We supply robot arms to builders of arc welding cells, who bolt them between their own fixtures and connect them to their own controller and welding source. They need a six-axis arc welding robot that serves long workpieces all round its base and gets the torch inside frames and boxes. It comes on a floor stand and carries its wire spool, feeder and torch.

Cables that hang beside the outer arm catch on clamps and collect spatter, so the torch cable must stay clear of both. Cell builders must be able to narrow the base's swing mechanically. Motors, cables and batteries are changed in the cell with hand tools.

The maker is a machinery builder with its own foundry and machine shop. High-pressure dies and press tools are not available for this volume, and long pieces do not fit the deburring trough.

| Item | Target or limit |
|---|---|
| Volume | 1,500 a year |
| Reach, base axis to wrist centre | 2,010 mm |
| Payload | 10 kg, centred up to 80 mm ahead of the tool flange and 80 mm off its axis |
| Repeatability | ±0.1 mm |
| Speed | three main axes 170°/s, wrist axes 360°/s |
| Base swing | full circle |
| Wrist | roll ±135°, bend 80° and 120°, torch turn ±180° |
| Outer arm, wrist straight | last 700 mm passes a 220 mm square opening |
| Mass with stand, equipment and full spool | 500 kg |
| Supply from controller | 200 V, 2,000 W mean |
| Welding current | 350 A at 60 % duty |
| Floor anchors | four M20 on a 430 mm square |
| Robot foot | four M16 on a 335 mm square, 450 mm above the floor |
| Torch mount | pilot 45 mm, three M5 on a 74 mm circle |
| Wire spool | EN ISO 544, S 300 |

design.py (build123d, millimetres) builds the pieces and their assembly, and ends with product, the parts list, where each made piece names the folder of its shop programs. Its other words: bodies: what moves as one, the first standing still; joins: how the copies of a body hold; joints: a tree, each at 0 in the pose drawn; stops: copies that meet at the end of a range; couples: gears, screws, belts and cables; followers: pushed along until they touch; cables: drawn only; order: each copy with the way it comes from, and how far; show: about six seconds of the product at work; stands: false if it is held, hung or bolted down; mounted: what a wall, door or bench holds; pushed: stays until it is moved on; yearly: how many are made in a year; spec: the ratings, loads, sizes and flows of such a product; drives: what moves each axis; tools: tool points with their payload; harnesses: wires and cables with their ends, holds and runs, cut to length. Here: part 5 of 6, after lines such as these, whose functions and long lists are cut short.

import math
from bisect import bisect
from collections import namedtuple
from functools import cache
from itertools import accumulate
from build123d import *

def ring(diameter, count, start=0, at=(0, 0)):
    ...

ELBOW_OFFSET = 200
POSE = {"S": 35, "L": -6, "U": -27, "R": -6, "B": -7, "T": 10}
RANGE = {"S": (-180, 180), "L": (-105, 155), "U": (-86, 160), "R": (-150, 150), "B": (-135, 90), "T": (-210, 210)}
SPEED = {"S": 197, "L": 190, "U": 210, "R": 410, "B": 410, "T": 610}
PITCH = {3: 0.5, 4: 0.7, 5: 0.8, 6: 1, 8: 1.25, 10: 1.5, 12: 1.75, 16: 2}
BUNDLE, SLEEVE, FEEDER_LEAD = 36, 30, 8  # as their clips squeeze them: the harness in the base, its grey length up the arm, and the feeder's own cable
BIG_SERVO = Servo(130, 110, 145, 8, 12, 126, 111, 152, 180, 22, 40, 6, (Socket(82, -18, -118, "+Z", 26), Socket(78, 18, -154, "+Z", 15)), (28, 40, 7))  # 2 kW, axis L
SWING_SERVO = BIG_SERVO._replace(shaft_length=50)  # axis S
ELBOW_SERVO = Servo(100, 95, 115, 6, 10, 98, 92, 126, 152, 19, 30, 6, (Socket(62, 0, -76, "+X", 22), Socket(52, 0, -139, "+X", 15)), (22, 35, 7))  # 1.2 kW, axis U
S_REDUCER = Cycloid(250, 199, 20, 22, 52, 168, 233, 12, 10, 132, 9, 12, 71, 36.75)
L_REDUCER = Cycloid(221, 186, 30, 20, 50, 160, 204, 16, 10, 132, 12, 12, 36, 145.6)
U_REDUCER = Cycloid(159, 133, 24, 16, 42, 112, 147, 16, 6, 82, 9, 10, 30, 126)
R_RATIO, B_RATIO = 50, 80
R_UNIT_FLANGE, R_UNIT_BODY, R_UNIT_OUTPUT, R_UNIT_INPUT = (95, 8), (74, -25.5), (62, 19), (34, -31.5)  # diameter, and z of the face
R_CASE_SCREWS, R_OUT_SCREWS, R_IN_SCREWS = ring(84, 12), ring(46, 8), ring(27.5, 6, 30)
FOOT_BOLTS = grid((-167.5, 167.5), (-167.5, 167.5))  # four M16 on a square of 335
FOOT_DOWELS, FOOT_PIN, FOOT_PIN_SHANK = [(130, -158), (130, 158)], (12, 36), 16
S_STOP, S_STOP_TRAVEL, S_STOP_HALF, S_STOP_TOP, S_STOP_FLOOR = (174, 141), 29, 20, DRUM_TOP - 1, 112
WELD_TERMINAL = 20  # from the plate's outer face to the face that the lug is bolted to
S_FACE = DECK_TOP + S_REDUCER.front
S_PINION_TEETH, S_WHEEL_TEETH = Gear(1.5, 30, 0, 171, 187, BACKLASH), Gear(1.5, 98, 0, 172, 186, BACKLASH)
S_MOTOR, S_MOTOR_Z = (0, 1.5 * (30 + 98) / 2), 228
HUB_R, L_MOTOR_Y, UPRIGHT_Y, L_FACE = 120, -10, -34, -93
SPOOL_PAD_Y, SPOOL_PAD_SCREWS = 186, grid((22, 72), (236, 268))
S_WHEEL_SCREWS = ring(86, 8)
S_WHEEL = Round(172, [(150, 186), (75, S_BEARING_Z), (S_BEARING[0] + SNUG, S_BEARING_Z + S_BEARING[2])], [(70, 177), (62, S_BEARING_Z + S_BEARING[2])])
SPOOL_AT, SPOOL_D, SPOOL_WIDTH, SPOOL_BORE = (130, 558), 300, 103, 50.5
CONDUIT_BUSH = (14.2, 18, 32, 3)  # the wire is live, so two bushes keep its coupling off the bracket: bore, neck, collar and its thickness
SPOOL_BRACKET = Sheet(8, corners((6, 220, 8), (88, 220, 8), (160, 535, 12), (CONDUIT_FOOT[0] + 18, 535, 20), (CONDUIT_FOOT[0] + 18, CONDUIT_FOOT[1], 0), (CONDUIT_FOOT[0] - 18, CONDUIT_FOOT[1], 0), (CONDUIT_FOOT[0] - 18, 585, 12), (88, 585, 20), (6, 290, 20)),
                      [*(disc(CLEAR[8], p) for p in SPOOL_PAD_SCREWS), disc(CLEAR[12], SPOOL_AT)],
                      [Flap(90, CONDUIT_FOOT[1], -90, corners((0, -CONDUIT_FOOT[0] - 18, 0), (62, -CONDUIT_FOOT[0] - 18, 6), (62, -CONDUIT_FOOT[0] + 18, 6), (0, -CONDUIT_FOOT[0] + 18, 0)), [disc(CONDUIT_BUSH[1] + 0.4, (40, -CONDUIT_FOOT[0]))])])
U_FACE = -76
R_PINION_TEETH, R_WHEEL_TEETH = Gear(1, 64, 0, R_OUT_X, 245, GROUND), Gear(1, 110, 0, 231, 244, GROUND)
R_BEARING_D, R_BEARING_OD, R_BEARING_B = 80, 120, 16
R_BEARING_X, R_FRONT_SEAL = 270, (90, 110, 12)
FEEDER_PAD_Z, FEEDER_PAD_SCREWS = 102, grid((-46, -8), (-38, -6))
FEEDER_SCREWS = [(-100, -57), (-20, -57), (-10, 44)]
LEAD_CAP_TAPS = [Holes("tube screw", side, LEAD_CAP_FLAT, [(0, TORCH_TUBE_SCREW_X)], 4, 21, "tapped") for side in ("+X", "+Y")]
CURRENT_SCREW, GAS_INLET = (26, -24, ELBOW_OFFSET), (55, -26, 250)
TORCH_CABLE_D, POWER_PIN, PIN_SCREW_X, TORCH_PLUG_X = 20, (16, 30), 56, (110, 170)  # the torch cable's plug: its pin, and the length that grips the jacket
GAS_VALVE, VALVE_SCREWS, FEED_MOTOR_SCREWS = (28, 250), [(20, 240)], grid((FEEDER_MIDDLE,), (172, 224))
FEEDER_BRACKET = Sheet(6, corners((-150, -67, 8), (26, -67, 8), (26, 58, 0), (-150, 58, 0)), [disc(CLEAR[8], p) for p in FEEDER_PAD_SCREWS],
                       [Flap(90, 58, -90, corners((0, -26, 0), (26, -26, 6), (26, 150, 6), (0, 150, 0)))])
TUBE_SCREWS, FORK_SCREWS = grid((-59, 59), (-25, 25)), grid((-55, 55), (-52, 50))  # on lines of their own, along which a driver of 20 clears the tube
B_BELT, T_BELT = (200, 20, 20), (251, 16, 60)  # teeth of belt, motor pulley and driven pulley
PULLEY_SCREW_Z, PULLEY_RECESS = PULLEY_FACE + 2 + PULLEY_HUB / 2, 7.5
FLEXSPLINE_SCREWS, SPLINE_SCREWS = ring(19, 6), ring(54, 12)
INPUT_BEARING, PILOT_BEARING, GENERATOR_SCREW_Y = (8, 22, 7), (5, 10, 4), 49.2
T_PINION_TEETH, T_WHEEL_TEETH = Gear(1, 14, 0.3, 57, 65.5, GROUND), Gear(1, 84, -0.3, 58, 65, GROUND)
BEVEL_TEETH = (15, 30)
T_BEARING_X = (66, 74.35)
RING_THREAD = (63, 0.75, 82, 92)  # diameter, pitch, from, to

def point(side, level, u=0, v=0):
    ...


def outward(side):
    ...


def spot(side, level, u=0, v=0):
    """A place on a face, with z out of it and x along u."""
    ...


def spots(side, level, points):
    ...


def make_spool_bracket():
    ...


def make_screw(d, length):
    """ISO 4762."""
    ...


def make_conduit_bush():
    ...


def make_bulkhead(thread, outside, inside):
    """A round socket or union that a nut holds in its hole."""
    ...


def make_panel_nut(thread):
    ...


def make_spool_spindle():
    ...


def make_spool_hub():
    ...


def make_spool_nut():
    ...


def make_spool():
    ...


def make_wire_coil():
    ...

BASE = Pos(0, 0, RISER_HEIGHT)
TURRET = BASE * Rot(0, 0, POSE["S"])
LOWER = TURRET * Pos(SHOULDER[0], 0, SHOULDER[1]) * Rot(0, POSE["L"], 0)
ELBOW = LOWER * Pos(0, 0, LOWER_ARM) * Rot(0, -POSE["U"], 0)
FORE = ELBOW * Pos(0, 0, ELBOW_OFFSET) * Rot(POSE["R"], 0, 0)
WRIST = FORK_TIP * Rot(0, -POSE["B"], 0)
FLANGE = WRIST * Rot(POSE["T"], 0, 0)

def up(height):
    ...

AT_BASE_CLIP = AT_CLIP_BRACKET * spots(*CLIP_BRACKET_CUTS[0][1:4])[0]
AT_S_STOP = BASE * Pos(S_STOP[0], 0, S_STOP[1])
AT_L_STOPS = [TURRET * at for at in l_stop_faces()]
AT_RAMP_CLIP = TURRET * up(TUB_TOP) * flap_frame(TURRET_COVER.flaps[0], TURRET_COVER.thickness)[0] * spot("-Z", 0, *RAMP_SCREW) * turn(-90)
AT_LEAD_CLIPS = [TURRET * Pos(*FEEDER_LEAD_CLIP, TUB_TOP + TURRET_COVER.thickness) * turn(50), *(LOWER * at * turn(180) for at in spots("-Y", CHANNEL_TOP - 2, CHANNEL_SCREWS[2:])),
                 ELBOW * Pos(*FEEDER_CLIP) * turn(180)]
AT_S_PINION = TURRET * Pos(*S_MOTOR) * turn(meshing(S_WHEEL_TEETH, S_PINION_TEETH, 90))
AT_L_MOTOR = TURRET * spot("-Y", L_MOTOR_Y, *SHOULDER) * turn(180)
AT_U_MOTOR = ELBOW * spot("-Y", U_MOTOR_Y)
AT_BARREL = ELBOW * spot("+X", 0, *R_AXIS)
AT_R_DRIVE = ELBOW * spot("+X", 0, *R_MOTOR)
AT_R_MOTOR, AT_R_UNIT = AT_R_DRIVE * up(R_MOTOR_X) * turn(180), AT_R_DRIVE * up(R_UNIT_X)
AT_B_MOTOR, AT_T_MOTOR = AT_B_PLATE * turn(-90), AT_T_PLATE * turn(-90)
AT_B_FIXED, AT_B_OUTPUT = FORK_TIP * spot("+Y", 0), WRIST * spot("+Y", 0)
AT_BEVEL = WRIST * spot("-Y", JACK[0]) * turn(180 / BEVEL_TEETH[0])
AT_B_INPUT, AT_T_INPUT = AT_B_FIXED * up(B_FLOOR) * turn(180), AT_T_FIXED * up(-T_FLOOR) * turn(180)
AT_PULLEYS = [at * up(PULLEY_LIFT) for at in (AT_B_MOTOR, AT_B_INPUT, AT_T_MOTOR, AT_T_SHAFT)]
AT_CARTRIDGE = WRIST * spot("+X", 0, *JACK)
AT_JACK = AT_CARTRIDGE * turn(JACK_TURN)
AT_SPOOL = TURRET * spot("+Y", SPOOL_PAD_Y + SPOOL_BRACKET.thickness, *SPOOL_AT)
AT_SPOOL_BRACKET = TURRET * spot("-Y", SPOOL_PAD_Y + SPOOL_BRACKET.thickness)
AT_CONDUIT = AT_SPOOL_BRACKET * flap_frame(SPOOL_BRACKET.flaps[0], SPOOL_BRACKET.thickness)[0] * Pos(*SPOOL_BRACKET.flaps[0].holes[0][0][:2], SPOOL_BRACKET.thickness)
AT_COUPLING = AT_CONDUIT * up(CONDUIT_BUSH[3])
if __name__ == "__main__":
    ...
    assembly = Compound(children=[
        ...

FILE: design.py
        *[ELBOW * at * make_screw(6, 14) for at in spots("+Z", FEEDER_PAD_Z + FEEDER_BRACKET.thickness + 8, FEEDER_SCREWS)],  # Feeder screw
        AT_SPOOL_BRACKET * make_spool_bracket(),  # Spool bracket-1
        *[TURRET * at * make_screw(8, 20) for at in spots("+Y", SPOOL_PAD_Y + SPOOL_BRACKET.thickness, SPOOL_PAD_SCREWS)],  # Spool bracket screw
        AT_SPOOL * make_spool_spindle(),  # Spool spindle-1
        AT_SPOOL * make_spool_hub(),  # Spool hub-1
        *[TURRET * at * make_screw(12, 30) for at in spots("-Y", SPOOL_PAD_Y, [SPOOL_AT])],  # Spindle screw
        AT_SPOOL * up(8) * make_spool(),  # Spool-1
        AT_SPOOL * up(8) * make_wire_coil(),  # Wire coil-1
        AT_SPOOL * up(8 + SPOOL_WIDTH) * make_spool_nut(),  # Spool nut-1
        *[AT_CONDUIT * at * make_conduit_bush() for at in (up(0), spot("-Z", -SPOOL_BRACKET.thickness))],  # Conduit bush
        AT_COUPLING * make_bulkhead(14, 34, 22),  # Conduit coupling-1
        AT_CONDUIT * up(-SPOOL_BRACKET.thickness - CONDUIT_BUSH[3] - 4) * make_panel_nut(14),  # Conduit coupling nut-1
    ])


# ================================================================ the product
BLUE = "#1a56b8 paint"
IRON, ALUMINIUM, DIE_ALLOY, STEEL = "ductile iron", "aluminium A356", "aluminium A356", "mild steel S235"
SHAFT_STEEL, ALLOY_STEEL, GEAR_STEEL = "steel C45", "alloy steel 42CrMo4", "case-hardening steel 16MnCr5"
BIG_MOTOR = "AC servo motor 200 V 2 kW, 9.55 N m, 5000 rpm peak, with oil seal, 24 V brake and absolute encoder"
SWING_MOTOR = f"{BIG_MOTOR}, long shaft"
ELBOW_MOTOR = "AC servo motor 200 V 1.2 kW, 3.8 N m, 5000 rpm peak, with oil seal, 24 V brake and absolute encoder"
ROLL_MOTOR = "AC servo motor 200 V 400 W, 1.27 N m, 6000 rpm peak, with oil seal, 24 V brake and absolute encoder"
WRIST_MOTOR = "AC servo motor 200 V 150 W, 0.48 N m, 6000 rpm peak, with 24 V brake and absolute encoder"
S_UNIT = "hollow two-stage cycloidal reducer, size 100C, 36.75 to 1, 980 N m, sealed, with main bearings and the inner bearing of its centre gear"
L_UNIT = "two-stage cycloidal reducer, size 125N, 145.6 to 1, 1225 N m, sealed, with main bearings"
U_UNIT = "two-stage cycloidal reducer, size 42N, 126 to 1, 412 N m, sealed, with main bearings"
R_UNIT = "strain wave reducer, hollow unit 20, 50 to 1, 25 N m, bore 21"
R_BEARING_UNIT = "crossed roller bearing 80 x 120 x 16, split outer ring, 42.1 kN"
B_UNIT = "strain wave reducer, cup set of size 17 with short hub and tapped circular spline, 80 to 1, 22 N m"
TORCH = "gas-cooled robot welding torch 400 A on an insulating collision mount with a 48 V break switch and a rotary union"
FEEDER = "four-roll wire feeder 42 V 100 W with straightener and 24 V gas valve, on an insulating foot"
SPOOL_HUB = "spool hub with spindle and friction brake"
WIRE = "spool S 300 of 1.2 mm welding wire"
INPUT_UNIT = "flanged ball bearing F608, 8 x 22 x 7, flange 25, sealed"


def made(folder, material, finish, threads=None):
    return {"folder": folder, "material": material, "finish": finish} | ({"threads": threads} if threads else {})


def bought(name, material, finish, grams=None, threads=None):
    return {"bought": name, "material": material, "finish": finish} | ({"grams": grams} if grams else {}) | ({"threads": threads} if threads else {})


def screw(d, length, finish="blackened steel"):
    return {"bought": f"ISO4762 M{d}x{length}", "finish": finish}


def thread(d, pitch, start, end, at=(0, 0), male=False):
    return {"male": male, "d": d, "pitch": pitch, "from": [*at, start], "to": [*at, end]}


def tapped(d, points, level, depth):
    return [thread(d, PITCH[d], level, level + depth, p) for p in points]


def tapped_across(d, points, level, depth):
    return [{"male": False, "d": d, "pitch": PITCH[d], "from": [x, level, z], "to": [x, level + depth, z]} for x, z in points]


def output_threads(size):
    return tapped(size.out_screw, ring(size.out_circle, size.out_count), size.front, -21)


def pulley(teeth):
    across = [{"male": False, "d": 4, "pitch": PITCH[4], "from": [4 * x, 4 * y, PULLEY_SCREW_Z], "to": [9 * x, 9 * y, PULLEY_SCREW_Z]} for x, y in ((1, 0), (0, 1))]
    return bought(f"timing pulley HTD 3M, {teeth} teeth, 6 mm belt, bore 8", "aluminium 6061", "aluminium", threads=across)


def diamond_pin(d, length):
    return bought(f"diamond locating pin {d} x {length}, shank m6, hardened and ground", "alloy steel", "ground steel")


def clip(d):
    return bought(f"P-clip {d} mm, rubber-lined steel, M6", "steel", "zinc steel")


NIPPLE = bought("grease nipple M6, straight", "steel", "zinc steel", threads=[thread(6, 1, 0, -5.5, male=True)])

PIECES = {
    # riser and base
    "Riser foot": made("riser_foot", STEEL, BLUE),
    "Riser column": made("riser_column", STEEL, BLUE),
    "Riser top": made("riser_top", STEEL, BLUE),
    "Base": made("base", IRON, BLUE),
    "Foot dowel": {"bought": "ISO2338 12x36"},
    "Foot diamond pin": diamond_pin(*FOOT_PIN),
    "Foot washer": {"bought": "ISO7089 M16"},
    "Foot bolt": screw(16, 55),
    "S cable tube": made("s_cable_tube", SHAFT_STEEL, "blackened steel"),
    "S tube screw": screw(5, 12),
    "Bell mouth": bought("bell mouth for a cable tube of 55 bore", "PA6", "black plastic"),
    "Glide plate": made("glide_plate", "acetal (POM)", "white plastic"),
    "Glide strip": bought("polyamide wear strip 60 x 2, cut from the roll", "PA6", "white plastic"),
    "S stop block": made("s_stop_block", "structural steel S355", "blackened steel"),
    "S stop rod": made("s_stop_rod", ALLOY_STEEL, "ground steel"),
    "S rod screw": {"bought": "ISO4026 M8x20"},
    "S buffer": bought("urethane buffer ring 24.4 x 48 x 40, 95 Shore A", "TPU", "black rubber"),
    "Clip bracket": made("clip_bracket", STEEL, "zinc steel"),
    "Clip bracket screw": screw(6, 16),
    "Base clip": clip(BUNDLE),
    "Base clip screw": screw(6, 8),
    "Connector plate": made("connector_plate", STEEL, BLUE),
    "Plate screw": screw(5, 12),
    "Power socket": bought("heavy-duty connector, size 16B bulkhead housing with crimp insert of 40 poles and earth, 500 V 16 A, to 4 mm2", "aluminium A380", "aluminium", 230),
    "Power plug": bought("heavy-duty connector, size 16B hood with latch and gland", "aluminium A380", "aluminium", 340),
    "Panel socket": bought("heavy-duty connector, size 10B bulkhead housing with crimp insert of 18 poles and earth", "aluminium A380", "aluminium", 160),
    "Controller plug": bought("heavy-duty connector, size 10B hood with latch and gland", "aluminium A380", "aluminium", 260),
    "Socket screw": screw(4, 8),
    "Feeder socket": bought("circular panel socket, 8-way, 60 V 8 A, crimp contacts", "brass", "nickel", threads=[thread(20, 1, 0, -16, male=True)]),
    "Feeder socket nut": bought("panel nut M20x1", "brass", "nickel", threads=[thread(20, 1, 0, 4)]),
    "Welding socket": bought("insulated welding current panel socket, 350 A, with an M10 terminal for a lug", "brass", "black plastic",
                             threads=[thread(20, 1, 0, -WELD_TERMINAL, male=True), *tapped(10, [(0, 0)], -WELD_TERMINAL, 18)]),
    "Lug bolt": screw(10, 16, "zinc steel"),
    "Welding socket nut": bought("panel nut M20x1", "brass", "nickel", threads=[thread(20, 1, 0, 4)]),
    "Gas union": bought("bulkhead push-in union for 8 mm hose", "brass", "brass", threads=[thread(14, 1, 0, -16, male=True)]),
    "Gas union nut": bought("panel nut M14x1", "brass", "nickel", threads=[thread(14, 1, 0, 4)]),
    "Earth washer": bought("serrated washer DIN 6798 A, M5", "spring steel", "zinc steel"),
    "Earth screw": screw(5, 8, "zinc steel"),
    "Battery board": made("battery_board", "FR4", "green plastic"),
    "Socket board": made("socket_board", "FR4", "green plastic"),
    "Board spacer": bought("spacer sleeve 3.2 x 6 x 8", "brass", "nickel"),
    "Board screw": screw(3, 14),
    "Battery": bought("lithium battery pack 3.6 V 5.4 Ah in its holder, with PTC fuse and lead", "ABS", "black plastic", 70),
    "Battery screw": screw(3, 6),
    "Battery hood": made("battery_hood", STEEL, BLUE),
    "Hood screw": screw(5, 10),
    # axis S
    "S reducer case": bought(S_UNIT, "alloy steel", "blackened steel"),
    "S reducer bearing": bought(S_UNIT, "alloy steel", "ground steel"),
    "S reducer carrier": bought(S_UNIT, "alloy steel", "grey steel", threads=output_threads(S_REDUCER)),
    "S reducer first disc": bought(S_UNIT, "alloy steel", "ground steel"),
    "S reducer second disc": bought(S_UNIT, "alloy steel", "ground steel"),
    "S reducer crank": bought(S_UNIT, "alloy steel", "bright steel"),
    "S reducer centre gear": bought(S_UNIT, "alloy steel", "bright steel", threads=tapped(4, S_WHEEL_SCREWS, S_FACE - S_WHEEL.start, 5)),
    "S output bolt": screw(12, 40),
    "S case screw": screw(10, 40),
    "S wheel": made("s_wheel", GEAR_STEEL, "grey steel"),
    "S wheel screw": screw(4, 12),
    "S wheel bearing outer ring": bought("thin section bearing 70 x 90 x 10, radial, clearance C3", "bearing steel", "ground steel"),
    "S wheel bearing inner ring": bought("thin section bearing 70 x 90 x 10, radial, clearance C3", "bearing steel", "ground steel"),
    "Turret": made("turret", IRON, BLUE),
    "S seal": bought("rotary shaft seal 60 x 80 x 8, type A, nbr", "rubber NBR", "black rubber"),
    "S motor stator": bought(SWING_MOTOR, "steel", "black paint", 6600),
    "S motor brake": bought(SWING_MOTOR, "steel", "black paint", 2000),
    "S motor encoder": bought(SWING_MOTOR, "PBT-GF30", "black plastic", 400),
    "S motor seal": bought(SWING_MOTOR, "rubber NBR", "black rubber"),
    "S motor rotor": bought(SWING_MOTOR, "steel", "bright steel", 2200, tapped(6, [(0, 0)], SWING_SERVO.shaft_length, -16)),
    "S pinion": made("s_pinion", GEAR_STEEL, "grey steel"),
    "S pinion washer": bought("shaft end washer 6.6 x 28 x 3, hardened", "alloy steel", "blackened steel"),
    "S pinion screw": screw(6, 16),
    "S motor screw": screw(8, 25),
    "S nipple": NIPPLE,
    "S vent screw": {"bought": "ISO4026 M10x10", "finish": BLUE},
    "Turret clip": clip(BUNDLE),
    "Turret clip screw": screw(6, 12),
    "Turret cover": made("turret_cover", STEEL, BLUE),
    "Clinch nut": {"bought": "CLINCH M6"},
    "Turret cover screw": screw(5, 12),
    "Shelf cover": made("shelf_cover", STEEL, BLUE),
    "Shelf cover screw": screw(5, 12),
    "Plug guard": made("plug_guard", STEEL, "yellow paint"),
    "Plug guard screw": screw(5, 8),
    "Turret grommet": bought("split rubber grommet for a 3 mm panel", "rubber NBR", "black rubber"),
    "Ramp clip": clip(SLEEVE),
    "Ramp screw": screw(6, 12),
    "Ramp nut": {"bought": "ISO4032 M6"},
    "Lead clip": clip(FEEDER_LEAD),
    "Lead clip screw": screw(6, 10),
    "Arm clip screw": screw(6, 16),
    # axis L
    "L reducer case": bought(L_UNIT, "alloy steel", "blackened steel"),
    "L reducer bearing": bought(L_UNIT, "alloy steel", "ground steel"),
    "L reducer carrier": bought(L_UNIT, "alloy steel", "grey steel", threads=output_threads(L_REDUCER)),
    "L reducer first disc": bought(L_UNIT, "alloy steel", "ground steel"),
    "L reducer second disc": bought(L_UNIT, "alloy steel", "ground steel"),
    "L reducer crank": bought(L_UNIT, "alloy steel", "bright steel"),
    "L reducer input gear": bought(L_UNIT, "alloy steel", "bright steel"),
    "L case screw": screw(10, 40),
    "L motor stator": bought(BIG_MOTOR, "steel", "black paint", 6600),
    "L motor brake": bought(BIG_MOTOR, "steel", "black paint", 2000),
    "L motor encoder": bought(BIG_MOTOR, "PBT-GF30", "black plastic", 400),
    "L motor seal": bought(BIG_MOTOR, "rubber NBR", "black rubber"),
    "L motor rotor": bought(BIG_MOTOR, "steel", "bright steel", 2200, tapped(6, [(0, 0)], BIG_SERVO.shaft_length, -16)),
    "L gear screw": screw(6, 25),
    "L motor screw": screw(8, 25),
    "Stop pad": bought("urethane stop pad 52 x 30 x 36, 95 Shore A, on a steel plate", "TPU", "black rubber"),
    "Stop pad screw": screw(5, 12),
    "Zero cover": made("zero_cover", STEEL, "zinc steel"),
    "Zero cover screw": screw(4, 8),
    "Lower arm": made("lower_arm", ALUMINIUM, BLUE),
    "L output washer": bought("hardened washer DIN 7349, 13 x 30 x 6", "alloy steel", BLUE),
    "L output bolt": screw(12, 60, BLUE),
    "L hub plug": screw(6, 8, BLUE),
    "L nipple": NIPPLE,
    "L vent screw": screw(6, 8, BLUE),
    "Harness clamp": made("harness_clamp", "rubber NBR", "black rubber"),
    "Harness cover": made("harness_cover", STEEL, BLUE),
    "Harness cover screw": screw(6, 12, BLUE),
    # axis U
    "U reducer case": bought(U_UNIT, "alloy steel", "blackened steel"),
    "U reducer bearing": bought(U_UNIT, "alloy steel", "ground steel"),
    "U reducer carrier": bought(U_UNIT, "alloy steel", "grey steel", threads=output_threads(U_REDUCER)),
    "U reducer first disc": bought(U_UNIT, "alloy steel", "ground steel"),
    "U reducer second disc": bought(U_UNIT, "alloy steel", "ground steel"),
    "U reducer crank": bought(U_UNIT, "alloy steel", "bright steel"),
    "U reducer input gear": bought(U_UNIT, "alloy steel", "bright steel"),
    "U case screw": screw(6, 30),
    "U output washer": bought("hardened washer DIN 7349, 10.5 x 25 x 4", "alloy steel", BLUE),
    "U output bolt": screw(10, 45, BLUE),
    "U hub plug": screw(6, 8, BLUE),
    "U buffer": bought("urethane stop buffer 80 x 26, 95 Shore A, on a steel core with spigot", "TPU", "black rubber", 260),
    "U buffer screw": screw(12, 40),
    "U nipple": NIPPLE,
    "U vent screw": screw(6, 8, BLUE),
    "Elbow housing": made("elbow_housing", ALUMINIUM, BLUE),
    "U motor stator": bought(ELBOW_MOTOR, "steel", "black paint", 3200),
    "U motor brake": bought(ELBOW_MOTOR, "steel", "black paint", 1100),
    "U motor encoder": bought(ELBOW_MOTOR, "PBT-GF30", "black plastic", 250),
    "U motor seal": bought(ELBOW_MOTOR, "rubber NBR", "black rubber"),
    "U motor rotor": bought(ELBOW_MOTOR, "steel", "bright steel", 950, tapped(6, [(0, 0)], ELBOW_SERVO.shaft_length, -16)),
    "U gear screw": screw(6, 25),
    "U motor screw": screw(6, 20),
    "Port cover": made("port_cover", STEEL, BLUE),
    "Port cover screw": screw(4, 10, BLUE),
    "Side cover": made("side_cover", ALUMINIUM, BLUE),
    "Side cover screw": screw(5, 50, BLUE),
    "Elbow grommet": made("elbow_grommet", "rubber NBR", "black rubber"),
    "Lead grommet": made("lead_grommet", "rubber NBR", "black rubber"),
    # axis R
    "R reducer case": bought(R_UNIT, "alloy steel", "blackened steel", 938),
    "R reducer output": bought(R_UNIT, "alloy steel", "ground steel", 276, tapped(4, R_OUT_SCREWS, R_UNIT_OUTPUT[1], -6)),
    "R reducer wave generator": bought(R_UNIT, "alloy steel", "bright steel", 120, tapped(3, R_IN_SCREWS, R_UNIT_INPUT[1], 4.5)),
    "R case screw": screw(3, 16),
    "R coupling": made("r_coupling", SHAFT_STEEL, "bright steel"),
    "R coupling screw": screw(3, 10),
    "R key screw": {"bought": "ISO4026 M4x8"},
    "R drive sleeve": made("r_drive_sleeve", SHAFT_STEEL, "blackened steel"),
    "R sleeve screw": {"bought": "ISO4026 M8x20"},
    "R wheel": made("r_wheel", GEAR_STEEL, "grey steel"),
    "R wheel screw": screw(4, 50),
    "R bearing outer ring": bought(R_BEARING_UNIT, "bearing steel", "ground steel", 402),
    "R bearing inner ring": bought(R_BEARING_UNIT, "bearing steel", "ground steel", 298),
    "R bearing cap": made("r_bearing_cap", SHAFT_STEEL, "blackened steel"),
    "R cap screw": screw(4, 16),
    "R front seal": bought("rotary shaft seal 90 x 110 x 12, type A, nbr", "rubber NBR", "black rubber"),
    "R motor stator": bought(ROLL_MOTOR, "steel", "black paint", 950),
    "R motor brake": bought(ROLL_MOTOR, "steel", "black paint", 450),
    "R motor encoder": bought(ROLL_MOTOR, "PBT-GF30", "black plastic", 80),
    "R motor seal": bought(ROLL_MOTOR, "rubber NBR", "black rubber"),
    "R motor rotor": bought(ROLL_MOTOR, "steel", "bright steel", 320),
    "R pinion": made("r_pinion", GEAR_STEEL, "grey steel"),
    "R motor screw": screw(5, 16),
    "R guide tube": made("r_guide_tube", SHAFT_STEEL, "blackened steel"),
    "Lead cap": made("lead_cap", "aluminium 6061-T6", "aluminium"),
    "Torch tube": made("torch_tube", "aluminium 6061-T6", "aluminium"),
    "Lead ring": made("lead_ring", "rubber NBR", "black rubber"),
    "Torch tube screw": screw(4, 20),
    "Cap grommet": bought("split rubber cable bush 5 x 7", "rubber NBR", "black rubber"),
    "R tube screw": screw(4, 30),
    "R nipple": NIPPLE,
    "R vent screw": {"bought": "ISO4026 M6x8", "finish": BLUE},
    "Roll flange": made("roll_flange", SHAFT_STEEL, BLUE),
    "R output screw": screw(4, 20),
    "R seal": bought("rotary shaft seal 70 x 80 x 5, slim grease type without spring, nbr", "rubber NBR", "black rubber"),
    # forearm
    "Forearm tube": made("forearm_tube", ALUMINIUM, BLUE),
    "Tube dowel": {"bought": "ISO2338 6x16"},
    "Tube screw": screw(8, 30, BLUE),
    "Fork": made("fork", ALUMINIUM, BLUE),
    "Tube bush": made("tube_bush", "acetal (POM)", "black plastic"),
    "Lead seal": bought("split rubber sealing insert for five cables of 5 mm", "rubber NBR", "black rubber"),
    "Fork dowel": {"bought": "ISO2338 6x16"},
    "Fork diamond pin": diamond_pin(6, 16),
    "Fork screw": screw(8, 30, BLUE),
    "Left fork cover": made("left_fork_cover", DIE_ALLOY, BLUE),
    "Right fork cover": made("right_fork_cover", DIE_ALLOY, BLUE),
    "Left cover screw": screw(4, 16, BLUE),
    "Right cover screw": screw(4, 16, BLUE),
    "Motor plate": made("motor_plate", STEEL, "zinc steel"),
    "B input shaft": made("b_input_shaft", ALLOY_STEEL, "bright steel"),
    "T input shaft": made("t_input_shaft", ALLOY_STEEL, "bright steel"),
    "Bearing spacer": bought("inner ring spacer 8 x 11 x 3.5", "steel", "bright steel"),
    "Input spacer": bought("inner ring spacer 8 x 11 x 1.5", "steel", "bright steel"),
    "Pulley screw": {"bought": "ISO4026 M4x5"},
    # axis B
    "B motor stator": bought(WRIST_MOTOR, "steel", "black paint", 400),
    "B motor brake": bought(WRIST_MOTOR, "steel", "black paint", 250),
    "B motor encoder": bought(WRIST_MOTOR, "PBT-GF30", "black plastic", 40),
    "B motor rotor": bought(WRIST_MOTOR, "steel", "bright steel", 110),
    "B motor screw": screw(4, 10),
    "B plate screw": screw(6, 12),
    "B motor pulley": pulley(B_BELT[1]),
    "B pulley": pulley(B_BELT[2]),
    "B belt": bought("timing belt HTD 3M, 6 wide, endless, 600 long", "rubber", "black rubber", 9),
    "B bearing outer ring": bought("crossed roller bearing 50 x 66 x 8, sealed", "bearing steel", "ground steel"),
    "B bearing inner ring": bought("crossed roller bearing 50 x 66 x 8, sealed", "bearing steel", "ground steel"),
    "B bearing spacer": bought("ground spacer ring 50 x 55 x 3", "steel", "ground steel"),
    "B bearing shim": bought("shim ring 61 x 66 x 0.5", "steel", "bright steel"),
    "B hub": made("b_hub", ALLOY_STEEL, "bright steel"),
    "Flexspline sleeve": bought("ground dowel sleeve 8 x 10 x 7", "bearing steel", "ground steel"),
    "B flexspline": bought(B_UNIT, "alloy steel", "bright steel"),
    "B circular spline": bought(B_UNIT, "alloy steel", "grey steel", threads=tapped(3, SPLINE_SCREWS, 58, -6.5)),
    "B wave generator": bought(B_UNIT, "alloy steel", "ground steel", threads=[{"male": False, "d": 3, "pitch": PITCH[3], "from": [3, 0, GENERATOR_SCREW_Y], "to": [7, 0, GENERATOR_SCREW_Y]}]),
    "Generator screw": {"bought": "ISO4026 M3x4"},
    "Flexspline screw": screw(5, 14),
    "B housing": made("b_housing", "aluminium 7075-T6", "aluminium"),
    "B nipple": NIPPLE,
    "B vent screw": {"bought": "ISO4026 M5x5", "finish": BLUE},
    "Spline screw": screw(3, 14),
    "B housing screw": screw(3, 12),
    "B input bearing outer ring": bought(INPUT_UNIT, "bearing steel", "ground steel"),
    "B input bearing inner ring": bought(INPUT_UNIT, "bearing steel", "ground steel"),
    "Bearing screw": bought("flanged button head screw ISO 7380-2 M3x6", "alloy steel", "blackened steel", threads=[thread(3, PITCH[3], 0, -6, male=True)]),
    "B pilot bearing outer ring": bought("miniature ball bearing MR105, 5 x 10 x 4, sealed", "bearing steel", "ground steel"),
    "B pilot bearing inner ring": bought("miniature ball bearing MR105, 5 x 10 x 4, sealed", "bearing steel", "ground steel"),
    # axis T
    "T motor stator": bought(WRIST_MOTOR, "steel", "black paint", 400),
    "T motor brake": bought(WRIST_MOTOR, "steel", "black paint", 250),
    "T motor encoder": bought(WRIST_MOTOR, "PBT-GF30", "black plastic", 40),
    "T motor rotor": bought(WRIST_MOTOR, "steel", "bright steel", 110),
    "T motor screw": screw(4, 10),
    "T plate screw": screw(6, 12),
    "T motor pulley": pulley(T_BELT[1]),
    "T pulley": pulley(T_BELT[2]),
    "T belt": bought("timing belt HTD 3M, 6 wide, endless, 753 long", "rubber", "black rubber", 11),
    "Wrist body": made("wrist_body", ALUMINIUM, BLUE),
    "Cheek bearing outer ring": bought("thin section bearing 50 x 65 x 7, radial, clearance C3, sealed", "bearing steel", "ground steel"),
    "Cheek bearing inner ring": bought("thin section bearing 50 x 65 x 7, radial, clearance C3, sealed", "bearing steel", "ground steel"),
    "Trunnion": made("trunnion", ALLOY_STEEL, "bright steel"),
    "Trunnion screw": screw(4, 16),
    "T input bearing outer ring": bought(INPUT_UNIT, "bearing steel", "ground steel"),
    "T input bearing inner ring": bought(INPUT_UNIT, "bearing steel", "ground steel"),
    "Bevel pinion": bought("bevel gear, module 1, 15 teeth, hardened and lapped", "alloy steel", "grey steel"),
    "Bevel wheel": bought("bevel gear, module 1, 30 teeth, hardened and lapped", "alloy steel", "grey steel"),
    "Pinion pin": {"bought": "ISO2338 2x10"},
    "Wheel pin": bought("slotted spring pin ISO 8752 3 x 12, heavy duty", "spring steel", "blackened steel"),
    "Cartridge": made("cartridge", SHAFT_STEEL, "bright steel"),
    "Bevel shim": bought("shim ring 31.5 x 34.8 x 0.5", "steel", "bright steel"),
    "Cartridge screw": {"bought": "ISO4026 M5x25"},
    "Pinion bearing outer ring": {"bought": "BEARING 6000"},
    "Pinion bearing inner ring": {"bought": "BEARING 6000"},
    "Pinion shaft": made("pinion_shaft", GEAR_STEEL, "grey steel"),
    "T nipple": NIPPLE,
    "Wrist cap": made("wrist_cap", ALUMINIUM, BLUE),
    "Cap dowel": {"bought": "ISO2338 4x12"},
    "Cap diamond pin": diamond_pin(4, 12),
    "T vent screw": screw(6, 8, BLUE),
    "Cap screw": screw(4, 20, BLUE),
    "T bearing outer ring": bought("thin section bearing 63.5 x 76.2 x 6.35, angular", "bearing steel", "ground steel"),
    "T bearing inner ring": bought("thin section bearing 63.5 x 76.2 x 6.35, angular", "bearing steel", "ground steel"),
    "T front seal": bought("rotary shaft seal 70 x 80 x 5, slim grease type without spring, nbr", "rubber NBR", "black rubber"),
    "T rear seal": bought("rotary shaft seal 54 x 60 x 3, slim grease type without spring, nbr", "rubber NBR", "black rubber"),
    "Flange shaft": made("flange_shaft", ALLOY_STEEL, "bright steel", [thread(*RING_THREAD, male=True)]),
    "Flange ring": made("flange_ring", ALLOY_STEEL, "bright steel", [thread(*RING_THREAD[:2], 84, 94)]),
    # welding equipment
    "Torch adapter": made("torch_adapter", "aluminium 7075-T6", "aluminium"),
    "Tool screw": screw(4, 12),
    "Tool dowel": {"bought": "ISO2338 4x12"},
    "Mount dowel": diamond_pin(4, 10),
    "Torch mount": bought(TORCH, "aluminium", "dark grey paint", 1850),
    "Torch swivel": bought(TORCH, "brass", "black plastic", 150),
    "Torch boot": bought(TORCH, "rubber", "black rubber", 50),
    "Torch neck": bought(TORCH, "brass", "grey steel", 520),
    "Torch nozzle": bought(TORCH, "copper", "copper", 140),
    "Mount screw": screw(5, 12),
    "Feeder bracket": made("feeder_bracket", STEEL, "dark grey paint"),
    "Feeder bracket screw": screw(8, 20),
    "Feeder body": bought(FEEDER, "aluminium", "aluminium", 2600, tapped_across(8, [CURRENT_SCREW[::2]], CURRENT_SCREW[1], 15) + tapped_across(6, [(PIN_SCREW_X, ELBOW_OFFSET)], 18, -10.5)),
    "Torch cable plug": bought("power pin plug with strain relief sleeve, crimped on the torch cable", "brass", "black plastic", 180),
    "Power pin screw": {"bought": "ISO4026 M6x10"},
    "Current screw": screw(8, 12, "brass"),
    "Feeder motor": bought(FEEDER, "steel", "grey steel", 1900, tapped_across(4, FEED_MOTOR_SCREWS, 26, 10)),
    "Feed motor screw": screw(4, 25),
    "Feeder gas valve": bought(FEEDER, "brass", "dark grey plastic", 250, tapped_across(4, VALVE_SCREWS, 8, -10)),
    "Valve screw": screw(4, 25),
    "Feeder screw": screw(6, 14),
    "Spool bracket": made("spool_bracket", STEEL, "dark grey paint"),
    "Spool bracket screw": screw(8, 20),
    "Spool spindle": bought(SPOOL_HUB, "steel", "blackened steel", 420, tapped(12, [(0, 0)], 0, 28)),
    "Spool hub": bought(SPOOL_HUB, "PA6", "black plastic", 200, [thread(50, 3, 108, 120, male=True)]),
    "Spindle screw": screw(12, 30),
    "Spool": bought(WIRE, "PS", "clear", 750),
    "Wire coil": bought(WIRE, "steel", "copper", 10000),
    "Spool nut": bought("spool retaining nut M50x3", "PA6", "black plastic", threads=[thread(50, 3, 0, 9)]),
    "Conduit bush": bought("insulating collar bush 14 x 18, collar 32 x 3", "PA6", "black plastic"),
    "Conduit coupling": bought("quick coupling for wire conduit", "brass", "nickel", threads=[thread(14, 1, 0, -22, male=True)]),
    "Conduit coupling nut": bought("panel nut M14x1", "brass", "nickel", threads=[thread(14, 1, 0, 4)]),
}
COUNT = {"Foot washer": 4, "Foot bolt": 4, "S tube screw": 4, "Bell mouth": 2, "S buffer": 2, "Clip bracket screw": 2,
         "Plate screw": 8, "Socket screw": 8, "Earth washer": 5, "Earth screw": 5, "Board spacer": 6,
         "Board screw": 6, "Battery screw": 2, "Hood screw": 4, "S reducer bearing": 2, "S reducer crank": 3, "S output bolt": 9, "S case screw": 12,
         "S wheel screw": 8, "S motor screw": 4, "Turret cover screw": 7, "Shelf cover screw": 3, "Plug guard screw": 2, "Lead clip": 4, "Lead clip screw": 2, "Arm clip screw": 2, "L reducer bearing": 2,
         "L reducer crank": 3, "L case screw": 16, "L motor screw": 4, "Stop pad": 2, "Stop pad screw": 4, "Zero cover": 2, "Zero cover screw": 4,
         "L output washer": 12, "L output bolt": 12, "L hub plug": 3, "Harness clamp": 2, "Harness cover screw": 2, "U reducer bearing": 2,
         "U reducer crank": 3, "U case screw": 16, "U output washer": 9, "U output bolt": 9, "U hub plug": 2, "U motor screw": 4,
         "Port cover screw": 3, "Side cover screw": 4, "R case screw": 12, "R wheel screw": 12, "R motor screw": 4, "Cap grommet": 5, "R tube screw": 4,
         "R coupling screw": 6, "R sleeve screw": 2, "R cap screw": 12, "Torch tube screw": 2,
         "R output screw": 8, "Tube screw": 4, "Fork screw": 4, "Left cover screw": 10, "Right cover screw": 10, "Motor plate": 2,
         "Bearing spacer": 2, "Pulley screw": 8, "B motor screw": 4, "B plate screw": 2, "Flexspline screw": 6, "Spline screw": 12, "B housing screw": 8,
         "Bearing screw": 3, "T motor screw": 4, "T plate screw": 2, "Trunnion screw": 4, "T input bearing outer ring": 2,
         "T input bearing inner ring": 2, "Cartridge screw": 2, "Pinion bearing outer ring": 2, "Pinion bearing inner ring": 2,
         "Cap screw": 6, "T bearing outer ring": 2, "T bearing inner ring": 2, "Tool screw": 8, "Mount screw": 3, "Feeder bracket screw": 4,
         "Feed motor screw": 2, "Feeder screw": 3, "Spool bracket screw": 4, "Conduit bush": 2}


def every(*names):
    return [f"{name}-{k + 1}" for name in names for k in range(COUNT.get(name, 1))]


def unit(prefix):
    """The pieces of a bought unit."""
    return [name for name in PIECES if name.startswith(prefix) and not name.endswith(("screw", "pulley", "input gear"))]


def where(frame, *xyz):
    return [round(v, 4) for v in (frame * Pos(*xyz)).position]


def way(frame, *xyz):
    return [round(v, 6) for v in (frame * Pos(*xyz)).position - frame.position]


def earths(*numbers):
    return [f"Earth {name}-{k}" for k in numbers for name in ("washer", "screw")]


def with_screws(name, k):
    """One copy of a piece, and the two screws that hold it."""
    return [f"{name}-{k}", f"{name} screw-{2 * k - 1}", f"{name} screw-{2 * k}"]


BODIES = {
    "base": every("Riser foot", "Riser column", "Riser top", "Base", "Foot dowel", "Foot diamond pin", "Foot washer", "Foot bolt", "S cable tube", "S tube screw", "Base clip",
        "Base clip screw", "Connector plate", "Plate screw", "Panel socket", "Controller plug", "Socket screw", "Feeder socket", "Feeder socket nut",
        "Welding socket", "Welding socket nut", "Gas union", "Gas union nut", "Battery board", "Socket board", "Board spacer", "Board screw", "Battery",
        "Battery screw", "Battery hood", "Hood screw", "S reducer carrier", "S reducer first disc", "S reducer second disc", "S reducer crank",
        "S output bolt", "S vent screw", "Bell mouth", "S stop rod", "S rod screw", "S buffer", "Clip bracket", "Clip bracket screw",
        "Power socket", "Power plug", "Lug bolt", "Glide plate", "Glide strip") + earths(1, 2, 3),
    "S stop": every("S stop block"),
    "turret": every("S reducer case", "S reducer bearing", "S case screw", "Turret", "S seal", "S motor stator", "S motor brake", "S motor encoder", "S motor screw",
        "S nipple", "S wheel bearing outer ring", "Turret clip", "Turret clip screw", "Turret cover", "Clinch nut", "Turret cover screw", "Turret grommet", "Ramp clip",
        "Ramp screw", "Ramp nut", "L reducer case", "L reducer bearing", "L case screw", "L motor stator", "L motor brake", "L motor encoder", "L motor screw",
        "Stop pad", "Stop pad screw", "Spool bracket", "Spool bracket screw", "Spool spindle", "Spindle screw", "Conduit bush", "Conduit coupling", "Conduit coupling nut",
        "L vent screw", "S motor seal", "L motor seal", "Shelf cover", "Shelf cover screw", "Plug guard", "Plug guard screw") + ["Lead clip-1", "Lead clip screw-1"] + with_screws("Zero cover", 1),
    "S wheel": every("S reducer centre gear", "S wheel", "S wheel screw", "S wheel bearing inner ring"),
    "S rotor": every("S motor rotor", "S pinion", "S pinion washer", "S pinion screw"),
    "lower arm": every("L reducer carrier", "L reducer first disc", "L reducer second disc", "L reducer crank", "Lower arm", "L output washer", "L output bolt", "L nipple", "L hub plug",
        "Harness clamp", "Harness cover", "Harness cover screw", "U reducer carrier", "U reducer first disc", "U reducer second disc", "U reducer crank",
        "U output washer", "U output bolt", "U nipple", "U hub plug", "Arm clip screw") + ["Lead clip-2", "Lead clip-3"] + earths(4) + with_screws("Zero cover", 2),
    "elbow": every("U reducer case", "U reducer bearing", "U case screw", "Elbow housing", "U motor stator", "U motor brake", "U motor encoder", "U motor screw",
        "Port cover", "Port cover screw", "Side cover", "Side cover screw", "Elbow grommet", "Lead grommet", "R reducer case", "R case screw",
        "R motor stator", "R motor brake", "R motor encoder", "R motor screw", "R guide tube", "Lead cap", "Torch tube", "Lead ring", "Cap grommet", "R tube screw", "R nipple",
        "U vent screw", "U buffer", "U buffer screw", "Feeder bracket", "Feeder bracket screw", "Feeder body", "Current screw", "Feeder motor", "Feed motor screw",
        "Feeder gas valve", "Valve screw", "Feeder screw", "U motor seal", "R motor seal", "R drive sleeve", "R sleeve screw", "R bearing outer ring", "R bearing cap", "R cap screw",
        "R front seal", "R vent screw", "Torch tube screw", "Torch cable plug", "Power pin screw") + ["Lead clip-4", "Lead clip screw-2"],
    "L rotor": every("L reducer input gear", "L motor rotor", "L gear screw"),
    "U rotor": every("U reducer input gear", "U motor rotor", "U gear screw"),
    "forearm": every("R wheel", "R bearing inner ring", "Roll flange", "R wheel screw", "R seal", "Forearm tube", "Tube dowel", "Tube screw", "Fork", "Fork dowel", "Fork diamond pin", "Fork screw",
        "Left fork cover", "Right fork cover", "Left cover screw", "Right cover screw", "Motor plate", "B motor stator", "B motor brake", "B motor encoder",
        "B motor screw", "B plate screw", "B belt", "B bearing outer ring", "B circular spline", "B housing", "Spline screw", "B housing screw",
        "B input bearing outer ring", "T motor stator", "T motor brake", "T motor encoder", "T motor screw", "T plate screw", "T belt",
        "Cheek bearing outer ring", "B nipple", "B vent screw", "Tube bush", "Lead seal", "B bearing shim", "Bearing screw") + earths(5),
    "R pinion": every("R reducer output", "R pinion", "R output screw"),
    "R rotor": every("R motor rotor", "R coupling", "R coupling screw", "R key screw", "R reducer wave generator"),
    "B input": every("B input shaft", "B pulley", "B wave generator", "Generator screw", "B input bearing inner ring", "B pilot bearing inner ring") + ["Bearing spacer-1", "Pulley screw-2", "Pulley screw-6"],
    "T input": every("T input shaft", "T pulley", "T input bearing inner ring", "Bevel pinion", "Pinion pin", "Input spacer") + ["Bearing spacer-2", "Pulley screw-4", "Pulley screw-8"],
    "B rotor": every("B motor rotor", "B motor pulley") + ["Pulley screw-1", "Pulley screw-5"],
    "T rotor": every("T motor rotor", "T motor pulley") + ["Pulley screw-3", "Pulley screw-7"],

    "wrist": every("B bearing inner ring", "B hub", "B flexspline", "Flexspline screw", "Wrist body", "Cheek bearing inner ring", "Trunnion", "Trunnion screw",
        "T input bearing outer ring", "Cartridge", "Bevel shim", "Cartridge screw", "Pinion bearing outer ring", "T nipple", "Wrist cap", "Cap dowel", "Cap diamond pin",
        "T vent screw", "Cap screw", "T bearing outer ring", "T front seal", "T rear seal", "B bearing spacer", "Flexspline sleeve", "B pilot bearing outer ring", "Torch swivel"),
    "T pinion": every("Bevel wheel", "Wheel pin", "Pinion bearing inner ring", "Pinion shaft"),
    "flange": every("T bearing inner ring", "Flange shaft", "Flange ring", "Torch adapter", "Tool screw", "Torch mount", "Torch boot", "Torch neck", "Torch nozzle",
        "Mount screw", "Tool dowel", "Mount dowel"),
    "spool": every("Spool hub", "Spool", "Wire coil", "Spool nut"),
}


def hinge(name, on, moves, frame, at, axis):
    limits = {"range": [end - POSE[name] for end in RANGE[name]]} if name in RANGE else {}
    return {"name": name, "type": "hinge", "on": on, "moves": moves, "at": where(frame, *at), "axis": way(frame, *axis)} | limits


def spinner(name, on, frame, height=0):
    return hinge(name, on, name, frame, (0, 0, height), (0, 0, 1))


# The ranges are the controller's limits. Axes S, L and U have padded stops behind them.
JOINTS = [
    hinge("S", "base", "turret", TURRET, (0, 0, S_FACE), (0, 0, 1)),
    hinge("L", "turret", "lower arm", LOWER, (0, L_FACE, 0), (0, 1, 0)),
    hinge("U", "lower arm", "elbow", ELBOW, (0, U_FACE, 0), (0, -1, 0)),
    hinge("R", "elbow", "forearm", FORE, (R_BEARING_X + R_BEARING_B / 2, 0, 0), (1, 0, 0)),
    hinge("B", "forearm", "wrist", WRIST, (0, 0, 0), (0, -1, 0)),
    hinge("T", "wrist", "flange", FLANGE, (T_BEARING_X[1], 0, 0), (1, 0, 0)),
    spinner("S wheel", "turret", TURRET, S_FACE),
    spinner("S rotor", "turret", AT_S_PINION, S_MOTOR_Z),
    spinner("L rotor", "turret", AT_L_MOTOR),
    spinner("U rotor", "elbow", AT_U_MOTOR),
    spinner("R pinion", "elbow", AT_R_UNIT, 10),
    spinner("R rotor", "elbow", AT_R_MOTOR),
    spinner("B input", "forearm", AT_B_INPUT),
    spinner("B rotor", "forearm", AT_B_MOTOR),
    spinner("T pinion", "wrist", AT_CARTRIDGE, 40),
    spinner("T input", "wrist", AT_T_INPUT),
    spinner("T rotor", "forearm", AT_T_MOTOR),
    spinner("spool", "turret", AT_SPOOL, 60) | {"holds_by": ["Spool spindle-1", "Spool hub-1"]},
    {"name": "S stop", "type": "slide", "on": "base", "moves": "S stop", "at": where(AT_S_STOP), "axis": [0, 1, 0], "range": [-S_STOP_TRAVEL, S_STOP_TRAVEL]},
]
STOPS = [{"joint": "S stop", "at": at, "between": ["S stop block-1", buffer]} for at, buffer in zip((S_STOP_TRAVEL, -S_STOP_TRAVEL), every("S buffer"))]


def couple(follows, drive, follower, driver, **how):
    return {"follows": follows, "drive": drive, "between": [f"{follower}-1", f"{driver}-1"]} | how


COUPLES = [
    couple("S wheel", "S", "S reducer centre gear", "S reducer carrier", ratio=-S_REDUCER.ratio, unit=True),
    couple("S rotor", "S wheel", "S pinion", "S wheel", ratio=-S_WHEEL_TEETH.teeth / S_PINION_TEETH.teeth),
    couple("L rotor", "L", "L reducer input gear", "L reducer crank", ratio=-L_REDUCER.ratio, unit=True),
    couple("U rotor", "U", "U reducer input gear", "U reducer crank", ratio=-U_REDUCER.ratio, unit=True),
    couple("R pinion", "R", "R pinion", "R wheel", ratio=-R_WHEEL_TEETH.teeth / R_PINION_TEETH.teeth),
    couple("R rotor", "R pinion", "R reducer wave generator", "R reducer output", ratio=-R_RATIO, unit=True),
    couple("B input", "B", "B wave generator", "B flexspline", ratio=B_RATIO, unit=True),
    couple("B rotor", "B input", "B motor pulley", "B pulley", belt="B belt-1"),
    couple("T pinion", "T", "Pinion shaft", "Flange shaft", ratio=-T_WHEEL_TEETH.teeth / T_PINION_TEETH.teeth),
    couple("T input", "T pinion", "Bevel pinion", "Bevel wheel", ratio=-BEVEL_TEETH[1] / BEVEL_TEETH[0]),
    couple("T rotor", "T input", "T motor pulley", "T pulley", belt="T belt-1"),  # this belt also runs when B turns, which the controller allows for
]

# Torque at the joint in N m: the motor's times ratio and efficiency, or what reducer, gears and belt bear where that is less.
# Overall ratios: S 120, L 145.6, U 126, R 85.9, B 80, T 45.
TORQUE = {"S": (900, 2450), "L": (1180, 3060), "U": (405, 1030), "R": (42, 94), "B": (22, 43), "T": (12, 22)}
DRIVES = [{"joint": axis, "by": every(f"{axis} motor stator", f"{axis} motor rotor"), "rated": rated, "peak": peak, "speed": SPEED[axis], "brake": True} | ({"with": "B"} if axis == "T" else {})
          for axis, (rated, peak) in TORQUE.items()]


def joins(how, *pairs):
    return [[copy, host if host[-1].isdigit() else f"{host}-1", how] for name, host in pairs for copy in every(name)]


# Every screw, set screw and the flange ring go in with threadlocker, which also seals the threads that open into grease.
# The faces of reducers, motors, guide tubes, sleeve and cap of axis R, wrist cap and fork covers are closed with flange sealant, which is not drawn
JOINS = [
    *joins("weld", ("Riser foot", "Riser column"), ("Riser top", "Riser column")),  # MAG fillet welds all round
    *joins("press", ("Foot dowel", "Riser top"), ("Foot diamond pin", "Riser top"), ("Tube dowel", "Roll flange"), ("Fork dowel", "Fork"), ("Fork diamond pin", "Fork"), ("Cap dowel", "Wrist body"), ("Cap diamond pin", "Wrist body"),
           ("Pinion pin", "T input shaft"), ("Wheel pin", "Pinion shaft"), ("Clinch nut", "Turret cover"),  # round pins, clinch nut and seals are drawn without their oversize
           ("S buffer", "S stop rod"), ("S seal", "Turret"), ("R seal", "R wheel"), ("R front seal", "R bearing cap"), ("T front seal", "Wrist cap"), ("T rear seal", "Wrist body"),
           ("R bearing inner ring", "R wheel"), ("Cap grommet", "Lead cap"), ("Lead ring", "Torch tube"), ("Lead seal", "Fork"), ("Tube bush", "Fork"),
           ("Tool dowel", "Torch adapter"), ("Mount dowel", "Torch adapter"), ("Flexspline sleeve", "B hub"),
           ("B bearing inner ring", "B hub"), ("Cheek bearing outer ring", "Fork"), ("Cheek bearing inner ring", "Trunnion"),
           ("S wheel bearing outer ring", "Turret"), ("S wheel bearing inner ring", "S wheel"),
           ("B input bearing outer ring", "B housing"), ("B pilot bearing outer ring", "Wrist body"), ("B wave generator", "B input shaft"),
           ("T input bearing outer ring", "Trunnion"), ("Bevel pinion", "T input shaft"),
           ("Pinion bearing outer ring", "Cartridge"), ("Pinion bearing inner ring", "Pinion shaft"), ("Bevel wheel", "Pinion shaft"),
           ("T bearing outer ring", "Wrist cap"), ("T bearing inner ring", "Flange shaft")),
    *joins("snap", ("Turret grommet", "Turret cover")),
    *joins("glue", ("Glide strip", "Base")),  # sprung against the wall, on polyurethane adhesive
    *joins("glue", ("Bell mouth", "S cable tube")),  # epoxy
    *joins("press", ("Power plug", "Power socket"), ("Controller plug", "Panel socket")),  # pushed on and held by their latch levers
]


def put(frame, side, travel, *items):
    """Steps that all come from one side: each item is a piece's copies, one copy, a group, or a list that goes in together."""
    copies = lambda name: [name] if name[0] == "@" or name[-1].isdigit() else every(name)
    return [{"put": [c for name in ([item] if isinstance(item, str) else item) for c in copies(name)], "from": way(frame, *point(side, outward(side))), "travel": travel} for item in items]


def tucked(frame, name, paths, first=1):
    """Copies that are led in from the side and then along their axis; each path runs from the place outward."""
    return [{"put": [f"{name}-{k}"], "path": [way(frame, *move) for move in path]} for k, path in enumerate(paths, first)]


def group(name, *steps):
    return {"group": name, "steps": [step for some in steps for step in some]}


def pulley_screws():
    return [step for k, at in enumerate(AT_PULLEYS) for side, first in (("+X", 1), ("+Y", 5)) for step in put(at, side, 40, f"Pulley screw-{first + k}")]


def bearing(name, k=1):
    return [f"{name} outer ring-{k}", f"{name} inner ring-{k}"]


LEAD_CLIP_SCREWS = ["Lead clip screw-1", *every("Arm clip screw"), "Lead clip screw-2"]  # those on the lower arm also pass through the harness cover
ORDER = [
    *put(BASE, "+Z", 60, "Riser foot", "Riser column", "Riser top", "Foot dowel", "Foot diamond pin"),
    group("reducer S", put(BASE, "+Z", 40, unit("S reducer"), "S wheel", "S wheel screw", bearing("S wheel bearing"))),
    group("base", put(BASE, "+Z", 70, "Base", "S buffer", "S stop block", *earths(3)), put(BASE, "-Y", 230, "S stop rod"), put(BASE, "+Z", 30, "S rod screw"),
          put(BASE, "+Y", 20, "S vent screw"), put(BASE, "-X", 130, *earths(2))),
    group("swing", put(BASE, "-Z", 230, "Turret", "S seal", "@reducer S", "S case screw", "@base", "S output bolt", "S cable tube", "S tube screw", "Bell mouth-1", "Glide strip")),
    group("motor S", put(BASE, "-Z", 70, unit("S motor"), "S pinion", "S pinion washer", "S pinion screw")),
    *put(BASE, "+Z", 70, "Glide plate", "@swing"),
    *(step for name in ("Foot washer", "Foot bolt") for step in tucked(BASE, name, [[(0, 0, 60), (x, y, 0)] for x, y in FOOT_BOLTS])),
    *put(BASE, "+Z", 130, "S nipple", "Bell mouth-2", "L vent screw", *with_screws("Zero cover", 1), "@motor S", "S motor screw"),
    *tucked(TURRET, "Shelf cover", [[(0, 0, 4), (0, -190, 0)]]),
    *put(BASE, "+Z", 20, "Shelf cover screw"),
    *(step for k, at in enumerate(AT_L_STOPS, 1) for step in put(at, "+Z", 50, *with_screws("Stop pad", k))),
    group("motor L", put(TURRET, "-Y", 70, unit("L motor"), "L reducer input gear", "L gear screw")),
    *put(TURRET, "-Y", 120, unit("L reducer"), "L case screw", "Lower arm", "L output washer", "L output bolt", "L nipple", "U nipple", "L hub plug", "U hub plug", *earths(4)),
    *put(TURRET, "+Y", 260, "@motor L", "L motor screw", *with_screws("Zero cover", 2)),
    group("motor U", put(ELBOW, "-Y", 60, unit("U motor"), "U reducer input gear", "U gear screw")),
    group("reducer R", put(ELBOW, "-X", 30, unit("R reducer"), "R coupling", "R coupling screw"), put(ELBOW, "+X", 30, "R pinion", "R output screw")),
    group("drive R", put(ELBOW, "+X", 70, "R drive sleeve", "@reducer R", "R case screw"), put(ELBOW, "-X", 140, unit("R motor"), "R motor screw"), put(AT_R_DRIVE, "+X", 45, "R key screw")),
    group("wheel R", put(ELBOW, "+X", 30, "R wheel", bearing("R bearing")), put(ELBOW, "-X", 20, "R seal")),
    group("cap R", put(ELBOW, "+X", 20, "R bearing cap", "R front seal")),
    group("elbow", put(ELBOW, "-Y", 130, "Elbow housing", unit("U reducer"), "U case screw", "U buffer", "U buffer screw"), put(ELBOW, "+Y", 170, "@motor U", "U motor screw", "Port cover", "Port cover screw"),
          put(ELBOW, "+X", 90, "@wheel R", "@cap R", "R cap screw", "Roll flange", "R wheel screw", "Tube dowel"), put(ELBOW, "-X", 150, "@drive R", "R guide tube", "U vent screw"),
          put(ELBOW, "+Z", 30, "R sleeve screw", "R nipple"), put(ELBOW, "+Y", 20, "R vent screw")),
    *put(ELBOW, "+Y", 80, "@elbow"),
    *put(ELBOW, "-Y", 70, "U output washer", "U output bolt"),
    *put(FORE, "+X", 40, "Forearm tube"),
    *tucked(FORE, "Tube screw", [[(32, 0, 0), (0, y, 0)] for y, _ in TUBE_SCREWS]),
    # The pinion stands on the anvil while its bearings and the bevel wheel go on; the second bearing is pressed by both rings at once.
    group("pinion T", put(WRIST, "-X", 60, "Pinion shaft", bearing("Pinion bearing", 2))),
    group("cartridge", put(WRIST, "+X", 60, "Cartridge", "@pinion T"), put(WRIST, "-X", 30, bearing("Pinion bearing"), "Bevel wheel"), put(AT_JACK, "+X", 20, "Wheel pin")),
    group("flange", put(WRIST, "-X", 50, "Wrist cap", bearing("T bearing"), "Flange shaft"), put(WRIST, "+X", 40, bearing("T bearing", 2), "T front seal", "Flange ring")),
    group("wrist", put(WRIST, "+X", 70, "Wrist body", "Cap dowel", "Cap diamond pin", "T rear seal", "Bevel shim", "@cartridge", "@flange", "Cap screw", "T vent screw"), put(WRIST, "+Z", 50, "Cartridge screw", "T nipple"),
          put(WRIST, "+Y", 20, bearing("B pilot bearing"))),
    group("hub B", put(FORE, "+Y", 20, "B hub", "Flexspline sleeve"), put(FORE, "-Y", 30, bearing("B bearing"))),
    group("generator", put(FORE, "-Y", 30, "B input shaft", "B wave generator"), put(AT_B_FIXED, "+X", 25, "Generator screw")),
    group("input B", put(FORE, "+Y", 20, "B housing", bearing("B input bearing"), "Bearing screw"), put(FORE, "-Y", 50, "@generator", "B circular spline"),
          put(FORE, "+Y", 30, "Spline screw", "Bearing spacer-1")),
    group("bevel", put(FORE, "+Y", 30, "T input shaft", "Bevel pinion"), put(AT_BEVEL, "+X", 20, "Pinion pin")),
    group("input T", put(FORE, "-Y", 20, "Trunnion", bearing("T input bearing", 2)), put(FORE, "+Y", 50, bearing("Cheek bearing"), "Bearing spacer-2", bearing("T input bearing"), "@bevel"), put(FORE, "-Y", 30, "Input spacer")),
    group("fork", put(FORE, "-X", 30, "Fork", "Fork dowel", "Fork diamond pin", "Lead seal", "Tube bush"), put(FORE, "+X", 120, "@wrist"),
          put(FORE, "+Y", 160, "B bearing spacer", "@hub B", "B flexspline", "Flexspline screw", "B bearing shim", "@input B", "B housing screw", "B nipple", *earths(5)),
          put(FORE, "-Y", 160, "@input T", "Trunnion screw"), put(FORE, "+Z", 20, "B vent screw"), put(FORE, "-X", 290, "Torch tube", "Lead ring")),
    *put(FORE, "+X", 620, "@fork"),
    *tucked(FORE, "Fork screw", [[(-32, 0, 0), (0, y, 0)] for y, _ in FORK_SCREWS]),
    *put(ELBOW, "-X", 40, "Lead cap", "R tube screw", "Cap grommet"),
    *(step for k, cut in enumerate(LEAD_CAP_TAPS, 1) for step in put(AT_BARREL, cut.side, 30, f"Torch tube screw-{k}")),
    group("connectors", put(BASE, "-X", 40, "Connector plate", "Power socket", "Panel socket", "Socket screw", "Feeder socket", "Welding socket", "Gas union"),
          put(BASE, "+X", 40, "Feeder socket nut", "Welding socket nut", "Lug bolt", "Gas union nut", *earths(1), "Board spacer", "Battery board", "Socket board", "Board screw", "Battery", "Battery screw")),
    *tucked(ELBOW, "Feeder bracket", [[(0, 0, 10), (-260, 0, 0)]]),
    group("feeder", put(ELBOW, "-Y", 70, ["Feeder body", "Feeder motor", "Feeder gas valve"], "Feed motor screw", "Current screw"), put(ELBOW, "+Y", 30, "Valve screw")),
    *put(ELBOW, "+Z", 30, "Feeder bracket screw", "@feeder"),
    *tucked(ELBOW, "Feeder screw", [[(0, 0, 14), (40, 0, 0)] if y > 0 else [(0, 0, 14), (0, -40, 0)] for _, y in FEEDER_SCREWS]),
    group("torch cable", put(FORE, "+X", 20, "Torch cable plug")),  # crimped on by the cable's maker
    {"put": ["@torch cable"], "path": [way(FORE, 855, 0, 0), way(FORE, 0, 0, 150)]},
    *put(ELBOW, "+Y", 20, "Power pin screw"),
    group("adapter", put(FLANGE, "+X", 20, "Torch adapter", "Tool dowel", "Mount dowel")),
    *put(FLANGE, "+X", 30, "@adapter", "Tool screw", ["Torch mount", "Torch swivel", "Torch boot", "Torch neck", "Torch nozzle"], "Mount screw"),
    group("base clip", put(AT_BASE_CLIP, "+Z", 20, "Clip bracket", "Base clip", "Base clip screw")),
    *put(BASE, "-X", 170, "@base clip", "Clip bracket screw"),
    *put(BASE, "+Z", 60, "Turret clip", "Turret clip screw"),
    *put(LOWER, "-Y", 60, "Harness clamp", "Harness cover", "Harness cover screw"),
    *put(BASE, "-X", 60, "@connectors", "Plate screw", "Power plug", "Controller plug"),
    *put(BASE, "+Z", 80, "Battery hood", "Hood screw"),
    group("trough cover", put(BASE, "-Z", 20, "Turret cover", "Clinch nut")),
    {"put": ["@trough cover"], "path": [way(TURRET, 0, 0, 12), way(TURRET, -400, 0, 0)]},
    *put(BASE, "+Z", 20, "Turret cover screw", "Turret grommet", "Plug guard", "Plug guard screw"),
    *put(AT_RAMP_CLIP, "+Y", 30, "Ramp clip"),
    *put(AT_RAMP_CLIP, "-Z", 20, "Ramp screw"),
    *tucked(AT_RAMP_CLIP, "Ramp nut", [[(0, 0, 9), (0, 25, 0), (0, 0, -40)]]),
    *(step for k, at in enumerate(AT_LEAD_CLIPS, 1) for step in put(at, "+Z", 20, f"Lead clip-{k}", LEAD_CLIP_SCREWS[k - 1])),
    *put(ELBOW, "-Y", 70, "Lead grommet", "Elbow grommet", "Side cover", "Side cover screw"),
    group("motor B", put(FORE, "+Y", 40, unit("B motor"), "Motor plate-1"), put(FORE, "-Y", 140, "B motor screw")),
    group("motor T", put(FORE, "-Y", 40, unit("T motor"), "Motor plate-2"), put(FORE, "+Y", 140, "T motor screw")),
    # Each endless belt is laid round its pulleys and goes on with them; the motor plate is then slid back to tension it
    group("belt B", put(FORE, "+Y", 30, ["B motor pulley", "B pulley"]), [{"put": ["B belt-1"], "in_place": "wound"}]),
    group("belt T", put(FORE, "-Y", 30, ["T motor pulley", "T pulley"]), [{"put": ["T belt-1"], "in_place": "wound"}]),
    *put(FORE, "+Y", 160, "@motor B", "B plate screw", "@belt B"),
    *put(FORE, "-Y", 160, "@motor T", "T plate screw", "@belt T"),
    *pulley_screws(),
    *put(FORE, "+Y", 30, "Left fork cover", "Left cover screw"),
    *put(FORE, "-Y", 30, "Right fork cover", "Right cover screw"),
    group("spool holder", put(TURRET, "+Y", 40, "Spool bracket", ["Spool spindle", "Spool hub"]), put(TURRET, "-Y", 40, "Spindle screw"), put(BASE, "+Z", 40, "Conduit bush-1", "Conduit coupling"),
          put(BASE, "-Z", 30, "Conduit bush-2", "Conduit coupling nut")),
    *put(TURRET, "+Y", 130, "@spool holder", "Spool bracket screw", ["Spool", "Wire coil"], "Spool nut"),
]

# ---------------------------------------------------------------- wiring
# The controller and the welding source stand in cabinets of their own; their stop button and contactors cut the drives and drop the brakes.
# Power socket, from the six servo amplifiers: three phases of 200 V and earth for each motor (S and L 11 A, U 6.5 A, R 2.8 A, B and T 1.6 A,
#   three times that for seconds), and from six brake outputs 24 V at 0.3 to 0.8 A.
# Panel socket, from the encoder inputs: 5 V at 0.75 A and six serial pairs, through the battery board, which adds 3.6 V for the turn counters.
# Feeder socket, from the welding source: 42 V 3 A for the feeder motor, 24 V 0.3 A for the gas valve, and the loop of the torch's collision switch.
# Welding socket: 350 A with the arc on for 60 % of the time, which heats like 271 A; it returns through the work's own lead.
# Gas union: shielding gas at 3 bar, by hose to the feeder's valve and on through the torch cable.
# Fuses and overload trips are in the cabinets. Connector plate, base, lower arm and fork have earth wires of their own, on serrated washers;
#   turret and elbow are earthed through their motors. The drain wire of each encoder's screen goes to its motor's frame, and by the board to plate and controller.
# Contacts and lugs are crimped on the bench. Their tails let the connector plate lie 100 off its box while the contacts are clicked in and the lug is bolted on.
# The wrist has a harness of its own. On the bench it is laid in the fork's split seal and along the torch tube; it is plugged in the elbow's side box.
Motor = namedtuple("Motor", "frame servo plugs area amps brake")
